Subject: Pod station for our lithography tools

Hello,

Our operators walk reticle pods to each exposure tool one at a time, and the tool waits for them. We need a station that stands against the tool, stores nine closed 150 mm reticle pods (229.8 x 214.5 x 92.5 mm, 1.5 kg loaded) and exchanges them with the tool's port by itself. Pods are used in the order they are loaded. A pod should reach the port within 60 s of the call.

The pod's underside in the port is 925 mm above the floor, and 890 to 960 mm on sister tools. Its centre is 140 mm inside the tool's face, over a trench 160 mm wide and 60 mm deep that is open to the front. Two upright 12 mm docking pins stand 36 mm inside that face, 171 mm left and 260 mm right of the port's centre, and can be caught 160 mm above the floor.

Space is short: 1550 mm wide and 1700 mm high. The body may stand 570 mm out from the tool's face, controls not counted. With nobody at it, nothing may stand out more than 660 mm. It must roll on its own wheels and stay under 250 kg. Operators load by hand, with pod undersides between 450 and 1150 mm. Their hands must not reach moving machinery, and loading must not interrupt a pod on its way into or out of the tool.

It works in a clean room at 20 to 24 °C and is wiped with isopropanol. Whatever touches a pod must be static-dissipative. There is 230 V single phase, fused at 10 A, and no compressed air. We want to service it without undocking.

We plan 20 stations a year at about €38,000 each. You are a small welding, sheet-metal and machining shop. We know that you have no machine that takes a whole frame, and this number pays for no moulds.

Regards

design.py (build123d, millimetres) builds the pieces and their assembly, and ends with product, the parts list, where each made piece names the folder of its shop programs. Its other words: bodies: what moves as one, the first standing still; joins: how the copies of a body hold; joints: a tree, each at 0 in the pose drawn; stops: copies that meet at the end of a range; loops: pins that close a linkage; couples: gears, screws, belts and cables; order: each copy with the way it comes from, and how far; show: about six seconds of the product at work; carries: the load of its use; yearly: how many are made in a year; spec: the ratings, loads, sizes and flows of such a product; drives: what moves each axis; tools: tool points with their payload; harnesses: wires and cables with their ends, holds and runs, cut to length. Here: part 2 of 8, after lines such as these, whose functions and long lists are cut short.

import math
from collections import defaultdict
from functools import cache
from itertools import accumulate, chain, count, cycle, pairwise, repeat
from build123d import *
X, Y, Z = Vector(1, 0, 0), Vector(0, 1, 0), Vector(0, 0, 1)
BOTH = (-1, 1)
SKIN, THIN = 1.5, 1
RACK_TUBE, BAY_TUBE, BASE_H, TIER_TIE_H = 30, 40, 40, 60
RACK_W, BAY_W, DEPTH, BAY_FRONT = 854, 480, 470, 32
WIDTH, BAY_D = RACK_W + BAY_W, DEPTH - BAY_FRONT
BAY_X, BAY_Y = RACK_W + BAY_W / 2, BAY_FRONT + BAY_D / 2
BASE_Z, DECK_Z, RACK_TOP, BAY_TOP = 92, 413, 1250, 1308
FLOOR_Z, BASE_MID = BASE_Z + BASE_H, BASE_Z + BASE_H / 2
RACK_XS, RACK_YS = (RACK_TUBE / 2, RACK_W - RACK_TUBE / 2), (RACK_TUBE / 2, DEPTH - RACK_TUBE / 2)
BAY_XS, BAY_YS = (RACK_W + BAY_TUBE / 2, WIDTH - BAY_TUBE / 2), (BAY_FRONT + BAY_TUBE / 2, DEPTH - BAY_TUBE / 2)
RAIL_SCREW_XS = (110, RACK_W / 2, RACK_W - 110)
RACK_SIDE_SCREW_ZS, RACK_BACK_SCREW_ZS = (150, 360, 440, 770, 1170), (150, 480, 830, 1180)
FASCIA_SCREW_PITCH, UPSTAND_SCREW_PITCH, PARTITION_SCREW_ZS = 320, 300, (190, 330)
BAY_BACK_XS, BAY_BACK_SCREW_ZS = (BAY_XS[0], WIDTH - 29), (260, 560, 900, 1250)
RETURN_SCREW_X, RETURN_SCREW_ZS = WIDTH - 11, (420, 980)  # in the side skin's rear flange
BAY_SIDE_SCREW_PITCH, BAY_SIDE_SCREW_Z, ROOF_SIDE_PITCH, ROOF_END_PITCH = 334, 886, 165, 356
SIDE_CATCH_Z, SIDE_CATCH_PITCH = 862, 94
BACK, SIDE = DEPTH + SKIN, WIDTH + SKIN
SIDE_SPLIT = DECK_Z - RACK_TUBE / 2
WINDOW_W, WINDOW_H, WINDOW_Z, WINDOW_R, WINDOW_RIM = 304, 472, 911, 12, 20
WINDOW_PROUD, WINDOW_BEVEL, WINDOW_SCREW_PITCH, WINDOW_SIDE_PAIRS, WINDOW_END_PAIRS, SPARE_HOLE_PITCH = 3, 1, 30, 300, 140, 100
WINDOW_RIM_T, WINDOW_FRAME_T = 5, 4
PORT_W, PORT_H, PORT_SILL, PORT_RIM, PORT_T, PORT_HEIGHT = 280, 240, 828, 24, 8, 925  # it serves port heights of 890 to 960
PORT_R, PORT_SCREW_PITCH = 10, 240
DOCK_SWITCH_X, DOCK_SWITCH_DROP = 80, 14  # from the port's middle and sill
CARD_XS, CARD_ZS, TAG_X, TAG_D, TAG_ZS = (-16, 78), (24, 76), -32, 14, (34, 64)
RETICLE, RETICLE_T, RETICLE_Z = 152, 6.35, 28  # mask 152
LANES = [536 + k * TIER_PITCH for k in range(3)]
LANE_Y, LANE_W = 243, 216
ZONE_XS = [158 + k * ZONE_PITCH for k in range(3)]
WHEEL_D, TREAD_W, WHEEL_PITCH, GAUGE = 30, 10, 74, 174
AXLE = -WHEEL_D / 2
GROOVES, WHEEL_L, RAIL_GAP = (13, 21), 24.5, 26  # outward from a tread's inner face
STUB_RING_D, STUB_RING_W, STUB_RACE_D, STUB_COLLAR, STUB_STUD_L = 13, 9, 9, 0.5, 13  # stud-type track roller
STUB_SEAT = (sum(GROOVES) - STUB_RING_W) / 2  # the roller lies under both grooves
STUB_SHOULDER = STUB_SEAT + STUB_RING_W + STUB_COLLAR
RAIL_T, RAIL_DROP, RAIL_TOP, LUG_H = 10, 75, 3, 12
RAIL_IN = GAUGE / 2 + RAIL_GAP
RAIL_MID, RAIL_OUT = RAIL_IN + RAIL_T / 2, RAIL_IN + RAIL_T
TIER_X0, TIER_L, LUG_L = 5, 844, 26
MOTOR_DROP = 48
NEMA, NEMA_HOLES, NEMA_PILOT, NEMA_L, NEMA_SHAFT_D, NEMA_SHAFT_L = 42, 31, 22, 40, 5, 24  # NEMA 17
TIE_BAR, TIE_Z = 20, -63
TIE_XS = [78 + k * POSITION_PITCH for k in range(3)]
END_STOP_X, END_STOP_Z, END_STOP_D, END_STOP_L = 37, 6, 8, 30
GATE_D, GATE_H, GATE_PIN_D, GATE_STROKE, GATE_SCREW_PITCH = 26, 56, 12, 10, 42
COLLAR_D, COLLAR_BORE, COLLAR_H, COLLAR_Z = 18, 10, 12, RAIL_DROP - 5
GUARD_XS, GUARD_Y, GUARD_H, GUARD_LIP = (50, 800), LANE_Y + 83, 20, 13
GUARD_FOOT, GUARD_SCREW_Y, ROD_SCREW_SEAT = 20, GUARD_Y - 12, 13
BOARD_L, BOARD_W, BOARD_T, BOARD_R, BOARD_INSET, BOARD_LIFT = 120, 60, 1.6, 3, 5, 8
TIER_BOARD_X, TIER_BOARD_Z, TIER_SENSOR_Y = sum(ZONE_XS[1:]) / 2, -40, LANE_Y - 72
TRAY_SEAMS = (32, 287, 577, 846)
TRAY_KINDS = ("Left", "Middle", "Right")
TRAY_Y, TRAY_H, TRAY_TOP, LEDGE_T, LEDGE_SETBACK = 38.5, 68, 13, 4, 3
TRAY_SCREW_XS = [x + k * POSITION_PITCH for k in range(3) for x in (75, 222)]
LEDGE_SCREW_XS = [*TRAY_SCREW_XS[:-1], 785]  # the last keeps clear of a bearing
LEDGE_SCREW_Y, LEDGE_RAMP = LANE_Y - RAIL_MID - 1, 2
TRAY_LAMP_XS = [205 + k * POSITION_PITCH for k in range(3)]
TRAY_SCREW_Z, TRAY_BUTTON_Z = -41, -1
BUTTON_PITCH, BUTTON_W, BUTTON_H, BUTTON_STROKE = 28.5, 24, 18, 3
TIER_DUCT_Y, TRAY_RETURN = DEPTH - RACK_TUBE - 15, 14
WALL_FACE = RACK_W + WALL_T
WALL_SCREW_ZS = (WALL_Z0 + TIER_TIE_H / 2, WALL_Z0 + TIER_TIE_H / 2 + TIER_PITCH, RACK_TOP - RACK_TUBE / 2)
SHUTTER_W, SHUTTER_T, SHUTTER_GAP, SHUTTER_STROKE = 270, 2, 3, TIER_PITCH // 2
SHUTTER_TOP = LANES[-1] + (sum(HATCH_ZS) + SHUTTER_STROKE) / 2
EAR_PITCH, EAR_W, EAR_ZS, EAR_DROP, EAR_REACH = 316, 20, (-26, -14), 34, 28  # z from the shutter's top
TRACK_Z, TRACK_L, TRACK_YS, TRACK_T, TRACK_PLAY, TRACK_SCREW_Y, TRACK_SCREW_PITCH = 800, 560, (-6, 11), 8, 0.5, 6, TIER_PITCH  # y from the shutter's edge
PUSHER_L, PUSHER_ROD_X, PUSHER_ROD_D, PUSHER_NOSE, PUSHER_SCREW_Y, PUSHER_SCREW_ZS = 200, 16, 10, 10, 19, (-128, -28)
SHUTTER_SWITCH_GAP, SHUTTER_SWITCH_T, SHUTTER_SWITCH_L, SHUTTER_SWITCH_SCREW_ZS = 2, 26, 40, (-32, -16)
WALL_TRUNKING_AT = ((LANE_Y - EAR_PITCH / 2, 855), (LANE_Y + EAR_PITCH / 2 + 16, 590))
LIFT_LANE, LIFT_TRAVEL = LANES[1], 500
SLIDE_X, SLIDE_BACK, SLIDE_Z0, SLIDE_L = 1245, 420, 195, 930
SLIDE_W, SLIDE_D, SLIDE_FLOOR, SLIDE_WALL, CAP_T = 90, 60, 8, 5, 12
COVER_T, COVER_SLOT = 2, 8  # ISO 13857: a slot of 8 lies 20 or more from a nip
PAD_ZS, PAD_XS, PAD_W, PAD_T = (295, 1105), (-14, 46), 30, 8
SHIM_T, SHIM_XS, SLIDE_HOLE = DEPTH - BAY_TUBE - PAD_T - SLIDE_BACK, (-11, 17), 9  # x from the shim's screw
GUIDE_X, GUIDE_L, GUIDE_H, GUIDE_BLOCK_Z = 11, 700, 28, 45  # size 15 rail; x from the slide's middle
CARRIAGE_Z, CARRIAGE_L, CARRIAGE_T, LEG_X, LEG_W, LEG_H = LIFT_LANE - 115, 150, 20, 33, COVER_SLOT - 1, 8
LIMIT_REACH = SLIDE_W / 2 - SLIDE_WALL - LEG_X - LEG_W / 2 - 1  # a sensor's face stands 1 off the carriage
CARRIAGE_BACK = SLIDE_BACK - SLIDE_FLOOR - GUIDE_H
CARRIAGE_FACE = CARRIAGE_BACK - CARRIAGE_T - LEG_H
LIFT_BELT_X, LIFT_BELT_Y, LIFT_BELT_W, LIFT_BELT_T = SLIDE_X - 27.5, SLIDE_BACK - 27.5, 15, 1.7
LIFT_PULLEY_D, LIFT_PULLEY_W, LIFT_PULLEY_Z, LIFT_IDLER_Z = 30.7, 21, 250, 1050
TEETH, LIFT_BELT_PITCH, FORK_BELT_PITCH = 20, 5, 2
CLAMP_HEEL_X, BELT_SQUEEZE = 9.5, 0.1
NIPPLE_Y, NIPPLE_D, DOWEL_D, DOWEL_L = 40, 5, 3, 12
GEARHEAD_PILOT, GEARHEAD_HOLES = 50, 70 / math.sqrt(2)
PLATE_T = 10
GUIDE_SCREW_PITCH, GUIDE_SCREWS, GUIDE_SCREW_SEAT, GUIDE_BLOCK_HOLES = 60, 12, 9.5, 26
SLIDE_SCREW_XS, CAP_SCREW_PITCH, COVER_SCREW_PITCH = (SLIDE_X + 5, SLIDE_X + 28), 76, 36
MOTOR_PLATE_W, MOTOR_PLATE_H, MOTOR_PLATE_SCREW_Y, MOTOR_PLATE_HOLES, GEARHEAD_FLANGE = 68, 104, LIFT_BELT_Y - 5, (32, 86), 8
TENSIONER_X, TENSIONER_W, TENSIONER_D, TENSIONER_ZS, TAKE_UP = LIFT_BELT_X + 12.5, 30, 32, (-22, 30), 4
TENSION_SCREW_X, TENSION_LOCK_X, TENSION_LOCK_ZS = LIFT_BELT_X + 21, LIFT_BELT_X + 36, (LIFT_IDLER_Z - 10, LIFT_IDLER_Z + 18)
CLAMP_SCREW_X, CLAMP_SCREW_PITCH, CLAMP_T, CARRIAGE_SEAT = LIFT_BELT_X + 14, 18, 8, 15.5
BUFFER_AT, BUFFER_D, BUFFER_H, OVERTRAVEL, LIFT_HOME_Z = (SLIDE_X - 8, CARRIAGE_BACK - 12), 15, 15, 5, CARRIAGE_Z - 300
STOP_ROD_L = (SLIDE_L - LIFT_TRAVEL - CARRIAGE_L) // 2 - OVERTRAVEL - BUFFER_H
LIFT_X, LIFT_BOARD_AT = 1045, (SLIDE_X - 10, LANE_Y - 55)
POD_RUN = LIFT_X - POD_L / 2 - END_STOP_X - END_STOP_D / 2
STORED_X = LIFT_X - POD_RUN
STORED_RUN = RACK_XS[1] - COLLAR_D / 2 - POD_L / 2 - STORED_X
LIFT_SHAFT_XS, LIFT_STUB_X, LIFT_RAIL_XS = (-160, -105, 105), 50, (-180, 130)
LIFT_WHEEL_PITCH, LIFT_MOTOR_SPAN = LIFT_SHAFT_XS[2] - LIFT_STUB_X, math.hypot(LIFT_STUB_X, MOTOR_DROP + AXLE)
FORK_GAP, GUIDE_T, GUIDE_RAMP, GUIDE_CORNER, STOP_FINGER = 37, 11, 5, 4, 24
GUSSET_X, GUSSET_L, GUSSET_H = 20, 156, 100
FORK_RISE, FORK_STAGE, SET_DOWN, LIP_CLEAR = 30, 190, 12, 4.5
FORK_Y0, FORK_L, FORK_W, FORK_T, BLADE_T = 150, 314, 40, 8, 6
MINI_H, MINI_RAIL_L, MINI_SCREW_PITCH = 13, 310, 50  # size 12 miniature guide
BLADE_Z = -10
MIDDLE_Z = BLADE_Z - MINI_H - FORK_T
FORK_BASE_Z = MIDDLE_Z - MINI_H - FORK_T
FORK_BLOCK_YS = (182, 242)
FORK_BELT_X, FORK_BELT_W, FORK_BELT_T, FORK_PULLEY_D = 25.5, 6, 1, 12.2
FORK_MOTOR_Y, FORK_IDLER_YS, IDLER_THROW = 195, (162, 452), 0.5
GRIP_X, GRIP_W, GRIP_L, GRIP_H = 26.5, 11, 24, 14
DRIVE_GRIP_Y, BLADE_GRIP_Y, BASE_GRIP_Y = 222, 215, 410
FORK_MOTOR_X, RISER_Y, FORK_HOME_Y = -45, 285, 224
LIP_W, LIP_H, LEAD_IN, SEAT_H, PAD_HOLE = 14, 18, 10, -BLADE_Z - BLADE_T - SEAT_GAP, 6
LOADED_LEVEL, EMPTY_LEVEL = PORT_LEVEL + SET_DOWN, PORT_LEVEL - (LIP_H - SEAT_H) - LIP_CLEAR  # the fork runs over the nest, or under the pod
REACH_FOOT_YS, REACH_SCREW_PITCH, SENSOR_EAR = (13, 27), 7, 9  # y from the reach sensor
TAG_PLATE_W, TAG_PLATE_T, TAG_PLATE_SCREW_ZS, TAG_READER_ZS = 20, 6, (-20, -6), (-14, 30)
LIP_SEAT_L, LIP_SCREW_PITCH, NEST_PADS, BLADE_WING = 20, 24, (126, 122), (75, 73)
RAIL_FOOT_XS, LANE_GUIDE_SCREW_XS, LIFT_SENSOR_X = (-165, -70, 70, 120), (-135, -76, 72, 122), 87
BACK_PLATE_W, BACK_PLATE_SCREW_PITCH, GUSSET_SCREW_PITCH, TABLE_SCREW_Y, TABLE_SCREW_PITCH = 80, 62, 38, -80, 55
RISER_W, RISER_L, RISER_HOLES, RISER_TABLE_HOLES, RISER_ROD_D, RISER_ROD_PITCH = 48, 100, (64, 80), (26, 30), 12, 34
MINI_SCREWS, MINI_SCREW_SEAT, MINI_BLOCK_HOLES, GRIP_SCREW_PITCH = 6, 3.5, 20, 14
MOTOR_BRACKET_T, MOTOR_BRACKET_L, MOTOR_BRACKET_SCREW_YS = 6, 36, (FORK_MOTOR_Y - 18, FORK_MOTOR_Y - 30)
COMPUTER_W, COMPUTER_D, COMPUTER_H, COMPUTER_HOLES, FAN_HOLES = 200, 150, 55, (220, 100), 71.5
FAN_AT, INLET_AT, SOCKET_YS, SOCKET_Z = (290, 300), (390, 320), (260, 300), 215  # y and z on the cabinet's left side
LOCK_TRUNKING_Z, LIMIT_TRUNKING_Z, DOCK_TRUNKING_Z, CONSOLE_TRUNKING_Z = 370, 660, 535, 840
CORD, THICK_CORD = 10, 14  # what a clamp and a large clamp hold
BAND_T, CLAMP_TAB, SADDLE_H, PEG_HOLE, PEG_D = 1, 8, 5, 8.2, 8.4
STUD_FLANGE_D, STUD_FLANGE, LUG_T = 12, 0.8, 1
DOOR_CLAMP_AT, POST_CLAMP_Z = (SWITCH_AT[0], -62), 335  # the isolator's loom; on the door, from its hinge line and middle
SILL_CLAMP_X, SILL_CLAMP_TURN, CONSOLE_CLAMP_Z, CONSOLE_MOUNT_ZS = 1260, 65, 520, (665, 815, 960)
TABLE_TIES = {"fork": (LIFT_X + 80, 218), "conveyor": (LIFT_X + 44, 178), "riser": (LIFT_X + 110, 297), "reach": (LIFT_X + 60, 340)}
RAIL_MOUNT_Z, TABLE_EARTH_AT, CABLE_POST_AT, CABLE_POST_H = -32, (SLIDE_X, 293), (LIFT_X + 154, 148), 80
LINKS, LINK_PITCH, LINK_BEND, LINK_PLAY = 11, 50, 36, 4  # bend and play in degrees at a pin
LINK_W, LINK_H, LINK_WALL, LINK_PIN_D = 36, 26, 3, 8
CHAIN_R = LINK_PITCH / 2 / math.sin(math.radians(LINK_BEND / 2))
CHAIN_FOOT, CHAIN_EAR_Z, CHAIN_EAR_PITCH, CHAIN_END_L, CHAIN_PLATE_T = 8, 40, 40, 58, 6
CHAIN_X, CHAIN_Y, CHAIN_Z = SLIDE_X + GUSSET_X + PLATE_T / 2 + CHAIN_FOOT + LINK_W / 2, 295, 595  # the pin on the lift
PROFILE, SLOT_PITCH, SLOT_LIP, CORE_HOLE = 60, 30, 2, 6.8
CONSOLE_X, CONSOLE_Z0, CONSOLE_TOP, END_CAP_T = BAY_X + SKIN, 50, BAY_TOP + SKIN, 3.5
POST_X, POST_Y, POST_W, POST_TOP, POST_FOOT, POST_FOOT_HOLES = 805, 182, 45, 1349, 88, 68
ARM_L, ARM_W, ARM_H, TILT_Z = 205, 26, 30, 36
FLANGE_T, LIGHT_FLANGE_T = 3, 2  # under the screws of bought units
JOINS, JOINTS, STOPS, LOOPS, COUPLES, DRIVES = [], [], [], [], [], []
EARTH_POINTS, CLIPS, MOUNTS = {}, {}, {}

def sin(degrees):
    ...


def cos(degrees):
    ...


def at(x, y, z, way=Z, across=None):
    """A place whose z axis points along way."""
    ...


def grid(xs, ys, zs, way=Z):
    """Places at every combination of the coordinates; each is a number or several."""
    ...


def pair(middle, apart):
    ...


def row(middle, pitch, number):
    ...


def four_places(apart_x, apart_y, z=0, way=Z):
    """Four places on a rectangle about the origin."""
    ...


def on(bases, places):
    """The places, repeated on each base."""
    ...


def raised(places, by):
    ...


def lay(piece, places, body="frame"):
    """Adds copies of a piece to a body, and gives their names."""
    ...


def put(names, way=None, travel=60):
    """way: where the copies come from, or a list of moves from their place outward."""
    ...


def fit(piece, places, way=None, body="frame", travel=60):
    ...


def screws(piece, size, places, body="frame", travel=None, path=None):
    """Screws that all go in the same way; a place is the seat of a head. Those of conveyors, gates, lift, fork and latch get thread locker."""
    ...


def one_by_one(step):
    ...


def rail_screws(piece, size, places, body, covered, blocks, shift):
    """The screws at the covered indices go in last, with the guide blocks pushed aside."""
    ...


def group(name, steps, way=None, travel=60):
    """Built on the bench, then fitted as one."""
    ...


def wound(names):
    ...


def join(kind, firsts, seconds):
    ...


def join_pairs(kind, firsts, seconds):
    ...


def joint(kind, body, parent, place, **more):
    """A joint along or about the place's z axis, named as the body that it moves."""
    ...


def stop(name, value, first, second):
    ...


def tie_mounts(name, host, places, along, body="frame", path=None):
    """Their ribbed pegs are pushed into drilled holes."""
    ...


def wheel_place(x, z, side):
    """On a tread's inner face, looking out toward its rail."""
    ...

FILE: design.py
def roller(name, parent, x, lane):
    """A through shaft with a wheel and a bearing at each end, which floats between the rails' shoulders; gives its steps, and its front and rear wheel."""
    ends = [wheel_place(x, lane + AXLE, side) for side in BOTH]
    seats, middle = raised(ends, RAIL_GAP + 1), at(x, LANE_Y, lane + AXLE, Y)
    shaft, wheels = lay("Wheel shaft", [middle], name), lay("Shaft wheel", ends, name)
    inner, outer = lay("Shaft bearing inner", seats, name), lay("Shaft bearing outer", seats, parent)
    join("press", wheels + inner, shaft)
    joint("hinge", name, parent, middle)
    steps = [put(shaft)]
    for k, side in enumerate(BOTH):
        steps += [put([wheels[k]], side * Y), put([inner[k], outer[k]], side * Y)]
    return group("roller", steps, -Y), [(name, wheel) for wheel in wheels]


def stub(name, parent, x, lane, side):
    """A wheel on a track roller with two rows of balls, whose stud is screwed into the rail over a spacer; gives its steps and its wheel."""
    place = [wheel_place(x, lane + AXLE, side)]
    shoulder = raised(place, STUB_SHOULDER)
    wheel, outer = lay("Stub wheel", place, name), lay("Stub bearing outer", raised(place, STUB_SEAT), name)
    stud = screws("Stub bearing stud", f"stud-type track roller {STUB_RING_D} x {STUB_RING_W}, double-row ball bearing, stud M5x{STUB_STUD_L}",
                  on(shoulder, [at(0, 0, 0, -Z)]), parent)
    join("press", outer, wheel)
    join("snap", outer, wheel)
    joint("hinge", name, parent, at(*place[0].position, Y))
    steps = [put(wheel), put(stud["put"] + outer, -side * Y), fit("Stub spacer", shoulder, side * Y, parent)]
    return group("stub wheel", steps, -side * Y, 30), (name, wheel[0])


def conveyor_motor(name, parent, x, lane, side):
    """A stepper outside a rail, with a two-groove pulley inside; gives its steps and its pulley."""
    face = at(x, LANE_Y + side * RAIL_OUT, lane - MOTOR_DROP, -side * Y)
    motor = lay("Stepper case", [face], parent) + lay("Stepper shaft", [face], name)
    place = wheel_place(x, lane - MOTOR_DROP, side)
    pulley = lay("Motor pulley", [place], name)
    joint("hinge", name, parent, at(*face.position, Y))
    DRIVES.append({"joint": name, "by": motor, "rated": 0.25, "peak": 0.4, "speed": 575, "brake": False})
    return [put(motor, side * Y),
            screws("Stepper screw", "ISO7380 M3x14", on([face], four_places(NEMA_HOLES, NEMA_HOLES, RAIL_T)), parent),
            put(pulley, -side * Y, 20),
            screws("Pulley set screw", "ISO4026 M3x6", [place * at(8, 0, sum(GROOVES) / 2, X)], name)], (name, pulley[0])


def cord(piece, place, groove, parent, driver, *followers):
    """An endless round belt. It is hung over its shaft before the rails close, and then stretched into the inner (0) or outer (1) groove."""
    belt = lay(piece, raised([place], GROOVES[groove]), parent)
    COUPLES.extend({"follows": name, "drive": driver[0], "between": [wheel, driver[1]], "belt": belt[0]} for name, wheel in followers)
    return belt


def push_button(name, colour, place, panel, parent):
    """A lit button that snaps into the panel from the front; with no name, a pilot lamp."""
    body = lay(f"{colour} button body" if name else "Lamp body", [place], parent)
    join("snap", body, panel)
    if name:
        joint("slide", name, parent, place, range=[-BUTTON_STROKE, 0])
        return body + lay(f"{colour} button cap", [place], name)
    return body + lay("Lamp lens", [place], parent)


def stepper_board(place, body):
    """A board on four standoffs; place lies on the face that carries it."""
    corners = on([place], four_places(BOARD_L - 2 * BOARD_INSET, BOARD_W - 2 * BOARD_INSET))
    return [screws("Board standoff", "hexagon standoff 8 long M3x6", corners, body),
            fit("Stepper board", raised([place], BOARD_LIFT), Plane(place).z_dir, body),
            screws("Board screw", "ISO7380 M3x6", raised(corners, BOARD_LIFT + BOARD_T), body)]


def tier(number, lane):
    rails = [lay(f"Tier {end} rail", [Pos(TIER_X0, LANE_Y + side * RAIL_MID, lane)])[0] for end, side in zip(("front", "rear"), BOTH)]
    rollers, drives, belts = [], [], []
    for k, x in enumerate(ZONE_XS, 3 * number + 1):
        zone = f"zone {k}"
        steps, pulley = conveyor_motor(zone, "frame", x, lane, 1)
        drives += steps
        driven = []
        for end, way in zip(("left", "right"), BOTH):
            steps, (front, rear) = roller(f"{zone} {end} shaft", "frame", x + 1.5 * way * WHEEL_PITCH, lane)
            front_steps, front_stub = stub(f"{zone} {end} front wheel", "frame", x + way * WHEEL_PITCH / 2, lane, -1)
            rear_steps, rear_stub = stub(f"{zone} {end} rear wheel", "frame", x + way * WHEEL_PITCH / 2, lane, 1)
            rollers += steps
            drives += front_steps + rear_steps
            driven.append((x + way * WHEEL_PITCH, rear_stub, rear, front, front_stub))
        belts += cord("Zone motor belt", wheel_place(x, lane + AXLE, 1), 0, "frame", pulley, *(train[1] for train in driven))
        for middle, rear_stub, rear, front, front_stub in driven:
            belts += cord("Zone wheel belt", wheel_place(middle, lane + AXLE, 1), 1, "frame", rear_stub, rear)
            belts += cord("Zone wheel belt", wheel_place(middle, lane + AXLE, -1), 1, "frame", front, front_stub)
    tie_top = lane + TIE_Z + TIE_BAR / 2
    sensors = grid(TIE_XS, TIER_SENSOR_Y, tie_top)
    return [
        put(rails[1:]), fit("Tie bar", grid(TIE_XS, LANE_Y, lane + TIE_Z), -Y),
        screws("Tie bar screw", "ISO7380 M5x20", grid(TIE_XS, LANE_Y + RAIL_OUT, lane + TIE_Z, Y)),
        *rollers, put(rails[:1], -Y),
        screws("Tie bar screw", "ISO7380 M5x20", grid(TIE_XS, LANE_Y - RAIL_OUT, lane + TIE_Z, -Y)),
        *drives, wound(belts), fit("Pod sensor", sensors, Z), fit("Sensor nut", sensors, Z),
        fit("Pulley guard", [Pos(0, GUARD_Y, tie_top)], X, travel=TIER_L),
        screws("Pulley guard screw", "ISO7380 M4x10", grid(TIE_XS[::2], GUARD_SCREW_Y, tie_top + SKIN), travel=60),
        screws("End stop", f"steel stop pin with a polyurethane sleeve {END_STOP_D} x {END_STOP_L} M4x6", [at(END_STOP_X, LANE_Y - RAIL_IN, lane + END_STOP_Z, Y)]),
        *stepper_board(at(TIER_BOARD_X, LANE_Y + RAIL_OUT, lane + TIER_BOARD_Z, Y, -X), "frame")]


def trays(number, lane):
    """Lamp and button are plugged in as each front goes on."""
    steps = []
    for k, (kind, seam, x) in reversed(list(enumerate(zip(TRAY_KINDS, TRAY_SEAMS, TRAY_LAMP_XS), 3 * number + 1))):
        lamp, button = grid((x, x + BUTTON_PITCH), TRAY_Y, lane + TRAY_BUTTON_Z, -Y)
        front = lay(f"{kind} tray front", [Pos(seam, TRAY_Y, lane + TRAY_TOP)])
        fittings = push_button(None, "Green", lamp, front, "frame") + push_button(f"call {k}", "Blue", button, front, "frame")
        steps += group("tray front", [put(front), put(fittings, -Y)], [-RACK_TUBE * X, -140 * Y] if kind == "Right" else -Y, 140)
        steps.append(fit(f"{kind} tray ledge", [Pos(seam, TRAY_Y + LEDGE_SETBACK, lane + TRAY_TOP)], [30 * Z, -RACK_TUBE * X, -160 * Y] if kind == "Right" else Z))
    return [*steps, screws("Tray front screw", "ISO7380 M4x8", grid(TRAY_SCREW_XS, TRAY_Y, lane + TRAY_SCREW_Z, -Y)),
            screws("Ledge screw", "ISO7380 M4x20", grid(LEDGE_SCREW_XS, LEDGE_SCREW_Y, lane + TRAY_TOP + LEDGE_T))]


def gate(name, lane):
    """Its spring holds the pin up in the lane's open end; the coil draws it down only while the lift stands at this tier."""
    place = [Pos(RACK_XS[1], LANE_Y, lane - RAIL_DROP)]
    solenoid = lay("Gate solenoid", place) + lay("Gate pin", place, name)
    collar = lay("Gate collar", raised(place, COLLAR_Z), name)
    join("press", collar, solenoid[1:])
    joint("slide", name, "frame", place[0], range=[-GATE_STROKE, 0])
    DRIVES.append({"joint": name, "by": solenoid, "rated": 5, "peak": 12, "speed": 200, "brake": False})
    return [*group("gate", [put(solenoid), put(collar, Z)], [5 * Z, -900 * X]),
            screws("Gate screw", "ISO7380 M4x8", on(place, grid(0, pair(0, GATE_SCREW_PITCH), FLANGE_T)), travel=120)]


def bay_wall():
    """It keeps hands from the lift. The lift has torque only while the shutter covers all three hatches, which also proves that no pod lies across the gap.
    With the shutter shut, a hand in the rack meets only wheels that push with 27 N at most; the shutter closes with under 70 N."""
    wall, ear = [Pos(RACK_W, LANE_Y, 0)], SHUTTER_TOP - EAR_DROP
    tracks = [at(WALL_FACE, LANE_Y + side * SHUTTER_W / 2, TRACK_Z, side * Z) for side in BOTH]
    switch, pusher = [Pos(WALL_FACE, LANE_Y - EAR_PITCH / 2, ear - SHUTTER_SWITCH_GAP)], [Pos(WALL_FACE, LANE_Y + EAR_PITCH / 2, ear)]
    cylinder = lay("Shutter cylinder", pusher) + lay("Shutter rod", pusher, "shutter")
    joint("slide", "shutter", "frame", Pos(WALL_FACE + SHUTTER_GAP, LANE_Y, TRACK_Z), range=[0, SHUTTER_STROKE])
    DRIVES.append({"joint": "shutter", "by": cylinder, "rated": 40, "peak": 50, "speed": 80, "brake": True})  # it has no brake, but a screw that locks itself
    trunking = lay("Trunking", [at(WALL_FACE, *spot, X, Z) for spot in WALL_TRUNKING_AT])
    join("glue", trunking, ["Bay wall-1"])
    steps = [
        fit("Bay wall", wall), put(trunking, X), fit("Shutter track", tracks, X),
        screws("Track screw", "ISO7380 M4x12", on(tracks, grid(TRACK_T, TRACK_SCREW_Y, row(0, TRACK_SCREW_PITCH, 3), X))),
        fit("Shutter switch", switch, X), screws("Shutter switch screw", "ISO7380 M4x30", on(switch, grid(SHUTTER_SWITCH_T, 0, SHUTTER_SWITCH_SCREW_ZS, X))),
        put(cylinder, X), screws("Shutter cylinder screw", "ISO7380 M4x8", on(pusher, grid(FLANGE_T, PUSHER_SCREW_Y, PUSHER_SCREW_ZS, X))),
        fit("Shutter", [Pos(WALL_FACE + SHUTTER_GAP, LANE_Y, SHUTTER_TOP)], Z, "shutter", 5 * SHUTTER_STROKE),
        screws("Shutter rod screw", "ISO7380 M5x10", on(pusher, [Pos(PUSHER_ROD_X, 0, SHUTTER_T)]), "shutter")]
    return [*group("bay wall", steps, X), screws("Bay wall screw", "ISO7380 M4x8", grid(WALL_FACE, pair(LANE_Y, EAR_PITCH), WALL_SCREW_ZS, X))]


def rack():
    steps = []
    for number, lane in enumerate(LANES):
        steps += [*gate(f"gate {number + 1}", lane), *group("tier", tier(number, lane), -X, 900)]
        steps += [screws("Tier screw", "ISO7380 M4x16", grid(RACK_XS, pair(LANE_Y, 2 * RAIL_MID), lane - RAIL_DROP + LUG_H), travel=120),
                  fit("Guide rod", [at(TRAY_SEAMS[0], LANE_Y + RAIL_MID, lane + RAIL_TOP + LEAD_IN, X)], Z),
                  screws("Guide rod screw", "ISO4762 M4x20", grid(ZONE_XS[::2], LANE_Y + RAIL_MID, lane + RAIL_TOP + ROD_SCREW_SEAT), travel=40),
                  screws("Tray standoff", "hexagon standoff 80 long M4x8", grid(TRAY_SCREW_XS, LANE_Y - RAIL_OUT, lane + TRAY_SCREW_Z, -Y)),
                  fit("Lane guide", [Pos(0, LANE_Y - LANE_W / 2, lane)], Z)]
    rear = lay("Tier duct", grid(TIER_X0, TIER_DUCT_Y, [lane - RAIL_DROP for lane in LANES]))
    upright = [at(RACK_XS[0], RACK_TUBE, lane - RAIL_DROP + 2, Y, Z) for lane in LANES]
    upright = lay("Post duct", upright[:-1]) + lay("Top post duct", upright[-1:])
    join("glue", upright, ["Rack left front post-1"])
    join_pairs("glue", 2 * rear, [f"Tier tie-{k + 1}" for k in range(2 * len(LANES))])
    return [*steps, put(rear + upright, -X, 900), *(step for number, lane in enumerate(LANES) for step in trays(number, lane))]

def lift_slide():
    floor, top = SLIDE_BACK - SLIDE_FLOOR, SLIDE_Z0 + SLIDE_L
    guide_x, flange = SLIDE_X + GUIDE_X, SLIDE_X - SLIDE_W / 2 - PLATE_T
    blocks = [at(guide_x, floor, CARRIAGE_Z + side * GUIDE_BLOCK_Z, -Y, side * X) for side in BOTH]
    drive, idle = grid(LIFT_BELT_X, LIFT_BELT_Y, (LIFT_PULLEY_Z, LIFT_IDLER_Z), X)
    gearhead = [at(flange, LIFT_BELT_Y, LIFT_PULLEY_Z, X)]
    motor = lay("Lift motor case", gearhead) + lay("Lift motor shaft", gearhead, "lift pulley")
    runners = lay("Lift guide block", blocks, "lift")
    sensors = grid(SLIDE_X + SLIDE_W / 2, CARRIAGE_BACK - CARRIAGE_T / 2, [*pair(CARRIAGE_Z, LIFT_TRAVEL + CARRIAGE_L), LIFT_HOME_Z], X)
    joint("slide", "lift", "frame", Pos(guide_x, floor, CARRIAGE_Z), range=pair(0, LIFT_TRAVEL))
    joint("hinge", "lift pulley", "frame", drive)
    joint("hinge", "lift idler", "frame", idle)
    COUPLES.append({"follows": "lift pulley", "drive": "lift", "ratio": -360 / (TEETH * LIFT_BELT_PITCH),
                    "between": ["Lift pulley-1", "Belt clamp-1"], "belt": "Lift belt-1"})
    COUPLES.append({"follows": "lift idler", "drive": "lift pulley", "between": ["Lift idler ring-1", "Lift pulley-1"], "belt": "Lift belt-1"})
    DRIVES.append({"joint": "lift", "by": motor, "rated": 360, "peak": 900, "speed": 400, "brake": True})  # 0.64 N m x 10 x 0.9 on R15.9
    tensioner = [fit("Tensioner", [Pos(TENSIONER_X, LIFT_BELT_Y, LIFT_IDLER_Z)]),
                 put(lay("Lift idler hub", [idle]) + lay("Lift idler ring", [idle], "lift idler"), -X),
                 screws("Lift idler screw", "ISO4762 M6x25", [at(LIFT_BELT_X - 2.5, LIFT_BELT_Y, LIFT_IDLER_Z, -X)])]
    buffers = []
    for z, way in ((SLIDE_Z0, Z), (top, -Z)):
        rod, way_in = [at(*BUFFER_AT, z, way)], [12 * way, -80 * Y]
        buffers += [screws("Stop rod", f"hexagon standoff {STOP_ROD_L} long M6x10", rod, path=way_in),
                    screws("Lift buffer", f"polyurethane buffer {BUFFER_D} x {BUFFER_H} M6x8", raised(rod, STOP_ROD_L), path=way_in)]
    return [
        fit("Slide body", [Pos(SLIDE_X, SLIDE_BACK, SLIDE_Z0)]),
        put(lay("Lift guide rail", [at(guide_x, floor, CARRIAGE_Z, -Y)]) + runners, -Y, 80),
        *rail_screws("Lift rail screw", "ISO4762 M4x16", grid(guide_x, floor - GUIDE_SCREW_SEAT, row(CARRIAGE_Z, GUIDE_SCREW_PITCH, GUIDE_SCREWS), -Y),
                     "frame", range(4, 8), runners, 200 * Z),
        fit("Lift motor plate", gearhead, -X),
        screws("Motor plate screw", "ISO4762 M5x16", on([at(flange, MOTOR_PLATE_SCREW_Y, LIFT_PULLEY_Z, -X)], four_places(*MOTOR_PLATE_HOLES))),
        fit("Lift pulley", [drive], -Y, "lift pulley", 80), put(motor, -X),
        *one_by_one(screws("Gearhead screw", "ISO4762 M5x16", on(gearhead, four_places(GEARHEAD_HOLES, GEARHEAD_HOLES, -GEARHEAD_FLANGE, -Z)))),
        screws("Lift pulley screw", "ISO4026 M4x4", [at(LIFT_BELT_X, LIFT_BELT_Y - 13, LIFT_PULLEY_Z, -Y)], "lift pulley"),  # on the key, below the belt's teeth
        *group("tensioner", tensioner, -Y, 80),
        screws("Tensioner lock screw", "ISO4762 M5x40", grid(TENSION_LOCK_X, floor - TENSIONER_D, TENSION_LOCK_ZS, -Y)),
        fit("Slide top cap", [Pos(SLIDE_X, SLIDE_BACK, top)], Z), fit("Slide bottom cap", [Pos(SLIDE_X, SLIDE_BACK, SLIDE_Z0 - CAP_T)], -Z),
        *(screws("Slide cap screw", "ISO4762 M4x20", grid(pair(SLIDE_X, CAP_SCREW_PITCH), SLIDE_BACK - SLIDE_FLOOR / 2, z, way))
          for z, way in ((top + CAP_T, Z), (SLIDE_Z0 - CAP_T, -Z))),
        wound(lay("Lift belt", [drive])),  # endless: it is laid round the pulley and the idler as these go in
        screws("Tension screw", "ISO4762 M6x70", [Pos(TENSION_SCREW_X, LIFT_BELT_Y, top + CAP_T)]),
        fit("Belt clamp", [at(LIFT_BELT_X, LIFT_BELT_Y - LIFT_PULLEY_D / 2 - BELT_SQUEEZE, CARRIAGE_Z, Y)], Z, "lift"),
        fit("Lift carriage", [at(SLIDE_X, CARRIAGE_BACK, CARRIAGE_Z, -Y)], -Y, "lift"),
        screws("Carriage screw", "ISO4762 M4x20", on(blocks, four_places(GUIDE_BLOCK_HOLES, GUIDE_BLOCK_HOLES, GUIDE_H + CARRIAGE_SEAT)), "lift"),
        screws("Belt clamp screw", "ISO4762 M4x16", grid(CLAMP_SCREW_X, CARRIAGE_BACK - CARRIAGE_SEAT, row(CARRIAGE_Z, CLAMP_SCREW_PITCH, 3), -Y), "lift"),
        *buffers, fit("Limit sensor", raised(sensors, -LIMIT_REACH), X), fit("Limit sensor nut", sensors, X)]


def lift_column():
    """The pads stay as welded. The slide is set plumb and square to the lanes in its wide holes and on four shims, each peeled to measure."""
    floor, front = SLIDE_BACK - SLIDE_FLOOR, SLIDE_BACK - SLIDE_D
    shims = [at(x, SLIDE_BACK + SHIM_T, z, -Y, side * X) for z in PAD_ZS for x, side in zip(SLIDE_SCREW_XS, BOTH)]
    return [fit("Slide shim", shims, -Y), *group("lift slide", lift_slide(), [-20 * Y, -50 * X, -450 * Y]),
            screws("Slide screw", "flanged button head screw M6x16", grid(SLIDE_SCREW_XS, floor, PAD_ZS, -Y), travel=450),
            fit("Cover strip", [at(SLIDE_X, front, SLIDE_Z0 + SLIDE_L / 2, -Y)], -Y),
            screws("Cover strip screw", "ISO7380 M4x8",
                   grid(pair(SLIDE_X, COVER_SCREW_PITCH), front - COVER_T, pair(SLIDE_Z0 + SLIDE_L / 2, SLIDE_L + CAP_T), -Y))]


def lift_conveyor():
    lane, deck = LIFT_LANE, LIFT_LANE - RAIL_DROP
    rails = [lay(f"Lift {end} rail", [Pos(LIFT_X, LANE_Y + side * RAIL_MID, lane)], "lift")[0] for end, side in zip(("front", "rear"), BOTH)]
    rail_xs = [LIFT_X + x for x in RAIL_FOOT_XS]
    steps, shafts = [put(rails[1:], Z)], []
    for end, x in zip(("entry", "left", "right"), LIFT_SHAFT_XS):
        more, wheels = roller(f"lift {end} shaft", "lift", LIFT_X + x, lane)
        steps += more
        shafts.append(wheels)
    more, pulley = conveyor_motor("lift conveyor", "lift", LIFT_X, lane, -1)
    steps += [put(rails[:1], -Y), screws("Lift rail foot screw", "ISO4762 M5x20", grid(rail_xs, pair(LANE_Y, 2 * RAIL_MID), deck - PLATE_T, -Z), "lift"), *more]
    belts, slope = [], math.degrees(math.atan2(MOTOR_DROP + AXLE, LIFT_STUB_X))
    for groove, (end, way, (front, rear)) in enumerate(zip(("left", "right"), BOTH, shafts[1:])):
        front_steps, front_stub = stub(f"lift {end} front wheel", "lift", LIFT_X + way * LIFT_STUB_X, lane, -1)
        rear_steps, rear_stub = stub(f"lift {end} rear wheel", "lift", LIFT_X + way * LIFT_STUB_X, lane, 1)
        steps += front_steps + rear_steps
        slant = wheel_place(LIFT_X + way * LIFT_STUB_X / 2, lane + (AXLE - MOTOR_DROP) / 2, -1) * Rot(0, 0, way * slope)
        middle = LIFT_X + way * (LIFT_STUB_X + LIFT_WHEEL_PITCH / 2)
        belts += cord("Lift motor belt", slant, groove, "lift", pulley, front_stub)
        belts += cord("Lift wheel belt", wheel_place(middle, lane + AXLE, -1), 1 - groove, "lift", front_stub, front)
        belts += cord("Lift wheel belt", wheel_place(middle, lane + AXLE, 1), 1, "lift", rear, rear_stub)
    belts += cord("Lift wheel belt", wheel_place(LIFT_X + sum(LIFT_SHAFT_XS[:2]) / 2, lane + AXLE, 1), 0, "lift", shafts[1][1], shafts[0][1])
    guides = [lay(piece, [Pos(LIFT_X, LANE_Y + side * LANE_W / 2, lane + RAIL_TOP)], "lift")[0]
              for side, names in zip(BOTH, (("Entry guide", "Stop guide"), ("Rear entry guide", "Rear stop guide"))) for piece in names]
    sensor = [Pos(LIFT_X + LIFT_SENSOR_X, LANE_Y, deck)]
    return [*steps, wound(belts), put(guides, Z),
            screws("Guide screw", "ISO7380 M4x20", grid([LIFT_X + x for x in LANE_GUIDE_SCREW_XS], pair(LANE_Y, 2 * RAIL_MID), lane + RAIL_TOP + GUIDE_T), "lift"),
            fit("Pod sensor", sensor, Z, "lift"), fit("Sensor nut", sensor, Z, "lift", 80),
            fit("Sensor nut", on(sensor, [at(0, 0, -PLATE_T, -Z)]), -Z, "lift"), *tag_reader(),
            tie_mounts("lift rail", rails[0], grid(TABLE_TIES["conveyor"][0], LANE_Y - RAIL_OUT, lane + RAIL_MOUNT_Z, -Y), Z, "lift")]


def tag_reader():
    """It looks over the front rail at the tag of a pod that stands at the stops, from 11 away."""
    x, face = LIFT_X + TAG_X, LANE_Y - RAIL_OUT - TAG_PLATE_T
    head = [at(x, face, LIFT_LANE + sum(TAG_ZS) / 2, -Y)]
    return [fit("Tag reader plate", [at(x, LANE_Y - RAIL_OUT, LIFT_LANE, -Y)], -Y, "lift"),
            screws("Tag plate screw", "ISO7380 M4x12", grid(x, face, [LIFT_LANE + z for z in TAG_PLATE_SCREW_ZS], -Y), "lift"),
            fit("Tag reader", head, -Y, "lift"), fit("Sensor nut", head, -Y, "lift")]


def fork_place(x, y, z, way=Z):
    return at(LIFT_X + x, y, LIFT_LANE + z, way)


def fork_guide(z, body, carried):
    """A miniature rail on the plate whose top is at z, with the two blocks of the next stage; gives its steps and the blocks' screw holes."""
    rail, blocks = [fork_place(0, FORK_Y0 + FORK_L / 2, z)], [fork_place(0, y, z) for y in FORK_BLOCK_YS]
    runners = lay("Fork guide block", blocks, carried)
    holes = on(rail, grid(0, row(0, MINI_SCREW_PITCH, MINI_SCREWS), MINI_SCREW_SEAT))
    steps = [put(lay("Fork guide rail", rail, body) + runners, Z), *rail_screws("Fork rail screw", "ISO4762 M3x10", holes, body, (0, 1), runners, 120 * Y)]
    return steps, on(blocks, four_places(MINI_BLOCK_HOLES, MINI_BLOCK_HOLES, MINI_H))


def fork_idler(name, parent, side, y, z):
    """Its eccentric hub is turned to tension the belt, and the screw then locks it."""
    place = [fork_place(side * FORK_BELT_X, y, z, side * X)]
    joint("hinge", name, parent, fork_place(side * FORK_BELT_X, y, z, X))
    return [put(lay("Fork idler hub", place, parent) + lay("Fork idler ring", place, name), side * X),
            screws("Fork idler screw", "ISO7380 M4x20", on(place, [Pos(0, IDLER_THROW, 6.5)]), parent)]


def belt_grip(place, plate_t, body):
    """place: on the face of the plate that carries the grip, x toward the open side of its slit."""
    return [fit("Belt grip", [place], Plane(place).z_dir, body),
            screws("Grip screw", "ISO7380 M3x12", on([place], grid(0, pair(0, GRIP_SCREW_PITCH), -plate_t, -Z)), body)]


def fork_sensor(piece, seat):
    """Its lock nut also clamps the bracket that its lead is tied to."""
    return [fit(piece, raised(seat, -4), -X, "fork lift"), fit("Fork lead bracket", seat, -X, "fork lift"), fit("Limit sensor nut", raised(seat, SKIN), -X, "fork lift")]


def fork():
    """The motor's belt drives the middle plate; the doubling belt on that plate is held by the base and carries the blade twice as far."""
    base_top, middle_top = FORK_BASE_Z + FORK_T, MIDDLE_Z + FORK_T
    low, high = FORK_BASE_Z + FORK_T / 2, MIDDLE_Z + FORK_T / 2
    ready = {"fork lift": FORK_RISE, "lift": LOADED_LEVEL}  # the controller lets the fork run only here and at EMPTY_LEVEL
    joint("slide", "fork", "fork lift", fork_place(0, LANE_Y, base_top, Y), range=[0, FORK_STAGE], after=ready)
    joint("slide", "blade", "fork", fork_place(0, LANE_Y, middle_top, Y), range=[0, FORK_STAGE])
    face, pulley = [fork_place(FORK_MOTOR_X, FORK_MOTOR_Y, low, X)], fork_place(-FORK_BELT_X, FORK_MOTOR_Y, low, X)
    joint("hinge", "fork pulley", "fork lift", pulley)
    motor = lay("Stepper case", face, "fork lift") + lay("Stepper shaft", face, "fork pulley")
    DRIVES.append({"joint": "fork", "by": motor, "rated": 35, "peak": 55, "speed": 200, "brake": False})  # 0.25 N m x 0.9 on R6.4
    turn = -360 / (TEETH * FORK_BELT_PITCH)
    COUPLES.extend([
        {"follows": "fork pulley", "drive": "fork", "ratio": turn, "between": ["Fork pulley-1", "Belt grip-2"], "belt": "Fork drive belt-1"},
        {"follows": "fork idler", "drive": "fork pulley", "between": ["Fork idler ring-1", "Fork pulley-1"], "belt": "Fork drive belt-1"},
        {"follows": "front doubler", "drive": "fork", "ratio": turn, "between": ["Fork idler ring-2", "Belt grip-1"], "belt": "Doubling belt-1"},
        {"follows": "rear doubler", "drive": "front doubler", "between": ["Fork idler ring-3", "Fork idler ring-2"], "belt": "Doubling belt-1"},
        {"follows": "blade", "drive": "front doubler", "ratio": 1 / turn, "between": ["Belt grip-3", "Fork idler ring-2"], "belt": "Doubling belt-1"}])
    lower_guide, lower_holes = fork_guide(base_top, "fork lift", "fork")
    upper_guide, upper_holes = fork_guide(middle_top, "fork", "blade")
    home, reach = ([fork_place(FORK_MOTOR_X, FORK_HOME_Y + y, high, -X)] for y in (0, FORK_STAGE))  # both see the same flag
    holder = [fork_place(FORK_MOTOR_X, FORK_HOME_Y + FORK_STAGE, low, X)]
    base = [fit("Fork base", [fork_place(0, FORK_Y0, FORK_BASE_Z)], body="fork lift"),
            *belt_grip(fork_place(GRIP_X, BASE_GRIP_Y, base_top) * Rot(0, 0, 180), FORK_T, "fork lift"),
            fit("Fork motor bracket", face, -X, "fork lift"),
            screws("Fork bracket screw", "ISO4762 M4x25", [fork_place(FORK_MOTOR_X + 8, y, low, -X) for y in MOTOR_BRACKET_SCREW_YS], "fork lift"),
            *fork_sensor("Home sensor", home),
            fit("Fork pulley", [pulley], Z, "fork pulley"), put(motor, -X),
            screws("Fork motor screw", "ISO7380 M3x10", on(face, four_places(NEMA_HOLES, NEMA_HOLES, MOTOR_BRACKET_T)), "fork lift"),
            screws("Fork pulley screw", "ISO4026 M3x5", [pulley * at(7, 0, -8, X)], "fork pulley"),
            *fork_idler("fork idler", "fork lift", -1, FORK_IDLER_YS[1], low), fit("Reach sensor holder", holder, -X, "fork lift"),
            screws("Reach holder screw", "ISO4762 M3x30", on(holder, grid(pair(sum(REACH_FOOT_YS) / 2, REACH_SCREW_PITCH), 0, 0, -Z)), "fork lift"),
            *fork_sensor("Reach sensor", reach)]
    middle = [fit("Fork middle plate", [fork_place(0, FORK_Y0, MIDDLE_Z)], body="fork"),
              *belt_grip(fork_place(-GRIP_X, DRIVE_GRIP_Y, MIDDLE_Z, -Z), FORK_T, "fork"),
              screws("Home flag screw", "ISO4762 M3x6", [fork_place(-GRIP_X - GRIP_W / 2, FORK_HOME_Y, high, -X)], "fork"),
              *fork_idler("front doubler", "fork", 1, FORK_IDLER_YS[0], high), *fork_idler("rear doubler", "fork", 1, FORK_IDLER_YS[1], high)]
    lips = [fork_place(0, LANE_Y + side * LANE_W / 2, BLADE_Z + BLADE_T) * Rot(0, 0, 90 - side * 90) for side in BOTH]
    pads = lay("Nest pad", on([fork_place(0, LANE_Y, BLADE_Z + BLADE_T)], four_places(*NEST_PADS)), "blade")
    join("press", pads, ["Fork blade-1"])
    blade = [fit("Fork blade", [fork_place(0, LANE_Y, BLADE_Z)], body="blade"), put(pads, Z), fit("Nest lip", lips, Z, "blade"),
             screws("Nest lip screw", "ISO7380 M3x12", on(lips, grid(pair(0, LIP_SCREW_PITCH), LIP_W - 5, -BLADE_T, -Z)), "blade"),
             *belt_grip(fork_place(GRIP_X, BLADE_GRIP_Y, BLADE_Z, -Z) * Rot(0, 0, 180), BLADE_T, "blade")]
    return [*group("fork base", base, Z, 150),
            screws("Fork base screw", "ISO4762 M4x10", on([fork_place(0, RISER_Y, base_top - 4.5)], four_places(*RISER_TABLE_HOLES)), "fork lift"),
            *lower_guide, *group("fork middle", middle, Z),
            screws("Middle plate screw", "ISO4762 M3x8", raised(lower_holes, FORK_T - 3.2), "fork"),
            *upper_guide, *group("fork blade", blade, Z),
            screws("Blade screw", "ISO4762 M3x6", raised(upper_holes, BLADE_T - 3.2), "blade"),
            # The belts are endless: they are laid round their wheels as these go on
            wound(lay("Fork drive belt", [pulley], "fork lift") + lay("Doubling belt", [fork_place(FORK_BELT_X, FORK_IDLER_YS[0], high, X)], "fork"))]


def lift_table():
    deck, back = LIFT_LANE - RAIL_DROP, CARRIAGE_FACE - PLATE_T
    gussets, riser = pair(SLIDE_X, 2 * GUSSET_X), [Pos(LIFT_X, RISER_Y, deck)]
    cylinder = lay("Riser case", riser, "lift") + lay("Riser table", riser, "fork lift")
    joint("slide", "fork lift", "lift", riser[0], range=[0, FORK_RISE])
    DRIVES.append({"joint": "fork lift", "by": cylinder, "rated": 150, "peak": 200, "speed": 30, "brake": True})  # it has no brake, but a screw that locks itself
    steps = [
        fit("Lift back plate", [at(SLIDE_X, CARRIAGE_FACE, CARRIAGE_Z, -Y)], body="lift"),
        fit("Lift gusset", grid(gussets, back, deck - PLATE_T), -Y, "lift"),
        screws("Gusset screw", "ISO4762 M5x16", grid(gussets, back + 4.5, row(deck - PLATE_T - GUSSET_H / 2, GUSSET_SCREW_PITCH, 3), Y), "lift"),
        fit("Lift table", [Pos(LIFT_X, LANE_Y, deck - PLATE_T)], Z, "lift"),
        screws("Table screw", "ISO7380 M5x20", grid(gussets, row(back + TABLE_SCREW_Y, TABLE_SCREW_PITCH, 3), deck), "lift"),
        put(cylinder, Z, 120), screws("Riser screw", "ISO4762 M4x12", on(riser, four_places(*RISER_HOLES, FLANGE_T)), "lift"),
        *lift_conveyor(), *stepper_board(at(*LIFT_BOARD_AT, deck, Z, Y), "lift"),
        screws("Cable post", f"hexagon standoff {CABLE_POST_H} long M4x8", [Pos(*CABLE_POST_AT, deck)], "lift"),
        screws("Table earth screw", "ISO7380 M4x8", [Pos(*TABLE_EARTH_AT, deck + LUG_T)], "lift")]  # its seat is masked in anodising
    EARTH_POINTS["lift"] = "Table earth screw-1", 4, Pos(*TABLE_EARTH_AT, deck)
    dowels = lay("Table dowel", grid(SLIDE_X - LEG_X, CARRIAGE_FACE + DOWEL_L / 2, pair(CARRIAGE_Z, BACK_PLATE_SCREW_PITCH), -Y), "lift")
    join("press", dowels, ["Lift carriage-1"])  # after a belt change the table goes back as it was
    return [put(dowels, -Y), *group("lift table", steps, [-7 * Y, -90 * X, 7 * Y, -360 * X]),
            screws("Back plate screw", "ISO4762 M4x25", grid(pair(SLIDE_X, 2 * LEG_X), back, row(CARRIAGE_Z, BACK_PLATE_SCREW_PITCH, 3), -Y), "lift", GUSSET_L)]


def chain_pins(lift=0):
    """The chain's pins from the fixed end: down one leg, round a half circle and up the other."""
    in_bend, pins = 180 // LINK_BEND, []
    for k in range(LINKS + 1):
        pitches = k - (LINKS - in_bend) / 2 + lift / (2 * LINK_PITCH)
        bent = min(max(pitches, 0), in_bend)
        pins.append(Vector(0, -CHAIN_R * cos(bent * LINK_BEND), LINK_PITCH * abs(pitches - bent) - CHAIN_R * sin(bent * LINK_BEND)))
    return [Vector(CHAIN_X, CHAIN_Y - 2 * CHAIN_R, CHAIN_Z) + pin - pins[0] for pin in pins]


def chain_bends(lift=0):
    """The angle of each link to the one before."""
    ways = [-Z, *(b - a for a, b in pairwise(chain_pins(lift)))]
    return [a.get_angle(b) for a, b in pairwise(ways)]


def cable_chain():
    """It hangs between a plate on the front post and the lift's right gusset."""
    pins, bends, steps, parent = chain_pins(), chain_bends(), [], "frame"
    for piece, pin, body, side in (("Fixed chain end", pins[0], "frame", 1), ("Moving chain end", pins[-1], "lift", -1)):
        ears = on([Pos(pin)], grid(side * LINK_W / 2, pair(0, CHAIN_EAR_PITCH), CHAIN_EAR_Z, -side * X))
        steps += [fit(piece, [Pos(pin)], -side * X, body, 20), screws("Chain end screw", "ISO7380 M5x16", ears, body)]
    for k, (pin, bend, heading) in enumerate(zip(pins, bends, accumulate(bends)), 1):
        name = f"chain link {k}"
        steps.append(wound(lay("Chain link", [Pos(pin) * Rot(heading, 0, 0)], name)))  # it comes as one chain, with stops in its links
        joint("hinge", name, parent, at(*pin, X), range=[-bend - LINK_PLAY, LINK_BEND - bend + LINK_PLAY], limp=True)
        parent = name
    LOOPS.append({"between": [parent, "lift"], "at": list(pins[-1]), "axis": list(X)})
    return steps


def pod(name, parent, place, way, loaded, **more):
    """It only rests on the wheels."""
    joint("slide", name, parent, place * at(0, 0, 0, X), lifts_off=True, **more)
    reticle = [fit("Reticle", raised([place], RETICLE_Z), Z, name)] if loaded else []
    return group("pod", [fit("Pod door", [place], body=name), *reticle, fit("Pod shell", [place], Z, name)], way, 200)


def pods():
    """A loaded one stands on the lift, and an empty one waits at the lowest tier's end stop."""
    stop("pod", 0, "Pod shell-1", "Stop guide-1")
    stop("pod", -POD_RUN, "Pod shell-1", "End stop-2")
    stop("stored pod", 0, "Pod shell-2", "End stop-1")
    stop("stored pod", STORED_RUN, "Pod shell-2", "Gate collar-1")
    return [*pod("pod", "blade", Pos(LIFT_X, LANE_Y, LIFT_LANE), Z, loaded=True, range=[-POD_RUN, 0], after={"shutter": SHUTTER_STROKE, "gate 2": -GATE_STROKE}),
            *pod("stored pod", "frame", Pos(STORED_X, LANE_Y, LANES[0]), [30 * Z, -DEPTH * Y], loaded=False, range=[0, STORED_RUN])]


def skins():
    roof, top = RACK_TOP - RACK_TUBE / 2, BAY_TOP - BAY_TUBE / 2
    window = on([at(SIDE, BAY_Y, WINDOW_Z, X)], on(grid(pair(0, WINDOW_W + WINDOW_RIM), pair(0, WINDOW_SIDE_PAIRS), 0), [Rot(0, 0, 90)])
                + grid(pair(0, WINDOW_END_PAIRS), pair(0, WINDOW_H + WINDOW_RIM), 0))
    port = [at(LIFT_X, BACK, PORT_SILL + PORT_H / 2, Y)]
    dock, trunking = on(port, [at(DOCK_SWITCH_X, PORT_H / 2 + DOCK_SWITCH_DROP, 0, -Z)]), lay("Trunking", [SKIN_TRUNKING])
    join("glue", trunking, ["Bay back skin-1"])
    fan, inlet, sockets = [at(0, *FAN_AT, X)], [at(-SKIN, *INLET_AT, -X)], grid(-SKIN, SOCKET_YS, SOCKET_Z, -X)
    return [
        fit("Rack side skin", [at(-SKIN, 0, SIDE_SPLIT + 0.5, X)], -X),
        *group("cabinet side", [
            fit("Cabinet side", [at(-SKIN, 0, BASE_Z, X)]), fit("Cabinet fan", fan, X),
            screws("Fan screw", "ISO7380 M4x8", on(fan, four_places(FAN_HOLES, FAN_HOLES, -SKIN, -Z))),
            put(lay("Mains inlet", inlet) + lay("Tool socket", sockets), -X),
            fit("Bulkhead nut", on(inlet + sockets, [at(0, 0, -SKIN, -Z)]), X)], -X),
        screws("Rack side screw", "ISO7380 M4x8", grid(-SKIN, RACK_YS, RACK_SIDE_SCREW_ZS, -X)),
        fit("Side catch", [at(-SKIN, RACK_YS[0], SIDE_CATCH_Z, -X)], -X),
        screws("Side catch screw", "ISO7380 M4x10", grid(-SKIN - FLANGE_T, RACK_YS[0], pair(SIDE_CATCH_Z, SIDE_CATCH_PITCH), -X)),
        fit("Rack roof", [Pos(0, 0, RACK_TOP)], Z, travel=80),
        screws("Rack roof screw", "ISO7380 M4x8", grid(RAIL_SCREW_XS, BACK, roof, Y)),
        screws("Rack roof screw", "ISO7380 M4x8", grid(-SKIN, pair(DEPTH / 2, FASCIA_SCREW_PITCH), roof, -X)),
        screws("Rack roof screw", "ISO7380 M4x8", grid(RACK_W - SKIN, pair(BAY_Y, UPSTAND_SCREW_PITCH), top, -X)),
        *group("bay back", [
            fit("Bay back skin", [at(RACK_W + 0.5, BACK, BASE_Z, -Y)]), put(trunking, -Y), fit("Port frame", port, Y),
            screws("Port frame screw", "ISO7380 M4x8", on(port, grid(pair(0, PORT_SCREW_PITCH), pair(0, PORT_H + PORT_RIM), -SKIN, -Z))),
            fit("Dock switch", dock, -Y), fit("Sensor nut", raised(dock, SKIN), -Y)], Y),  # its coded tag is on the tool, 2 to 3 from its face
        *group("bay side", [fit("Bay side skin", [Pos(WIDTH, BAY_FRONT, BASE_Z)]), fit("Window", [at(WIDTH, BAY_Y, WINDOW_Z, X)], -X),
                            fit("Window frame", [at(WIDTH - WINDOW_RIM_T - WINDOW_FRAME_T, BAY_Y, WINDOW_Z, X)], -X),
                            screws("Window screw", "ISO7380 M4x12", on(window, grid(pair(0, WINDOW_SCREW_PITCH), 0, 0)))], X),
        screws("Bay side screw", "ISO7380 M5x8", grid(SIDE, pair(BAY_Y, BAY_SIDE_SCREW_PITCH), (BASE_MID, top), X) + grid(SIDE, BAY_YS[0], BAY_SIDE_SCREW_Z, X)),
        screws("Bay back screw", "ISO7380 M4x8", grid(BAY_BACK_XS, BACK, BAY_BACK_SCREW_ZS, Y) + grid(RETURN_SCREW_X, BACK, RETURN_SCREW_ZS, Y)),
        fit("Bay roof", [Pos(BAY_X, BAY_Y, BAY_TOP)], Z),
        screws("Bay roof screw", "ISO7380 M5x8", grid(BAY_XS, row(BAY_Y, ROOF_SIDE_PITCH, 3), BAY_TOP + SKIN)
               + grid(pair(BAY_X, ROOF_END_PITCH), BAY_YS, BAY_TOP + SKIN))]


POST_TRUNKING = [at(BAY_XS[0] + 8, BAY_FRONT + BAY_TUBE, LOCK_TRUNKING_Z, Y, Z), at(BAY_XS[1], DEPTH - BAY_TUBE, LIMIT_TRUNKING_Z, -Y, Z)]
SKIN_TRUNKING = at(LIFT_X + DOCK_SWITCH_X, DEPTH, DOCK_TRUNKING_Z, -Y, Z)
CONSOLE_INSIDE = CONSOLE_X + BAY_W / 2 - PROFILE  # the right post's inner face
CONSOLE_TRUNKING = at(CONSOLE_INSIDE, -SLOT_PITCH / 2, CONSOLE_TRUNKING_Z, -X, Z)

CONSOLE_CLAMP = at(CONSOLE_INSIDE, (SLOT_PITCH + THICK_CORD) / 2 + CLAMP_TAB, CONSOLE_CLAMP_Z, -X, -Y)
DOOR_CLAMP = at(DOOR_CLAMP_AT[0], SKIN + STUD_FLANGE, DOOR_CLAMP_AT[1], Y, -X)
ARM_CLAMP = at(POST_X - ARM_W / 2, POST_Y - 80, POST_TOP + TILT_Z + 8, -X, -Z)
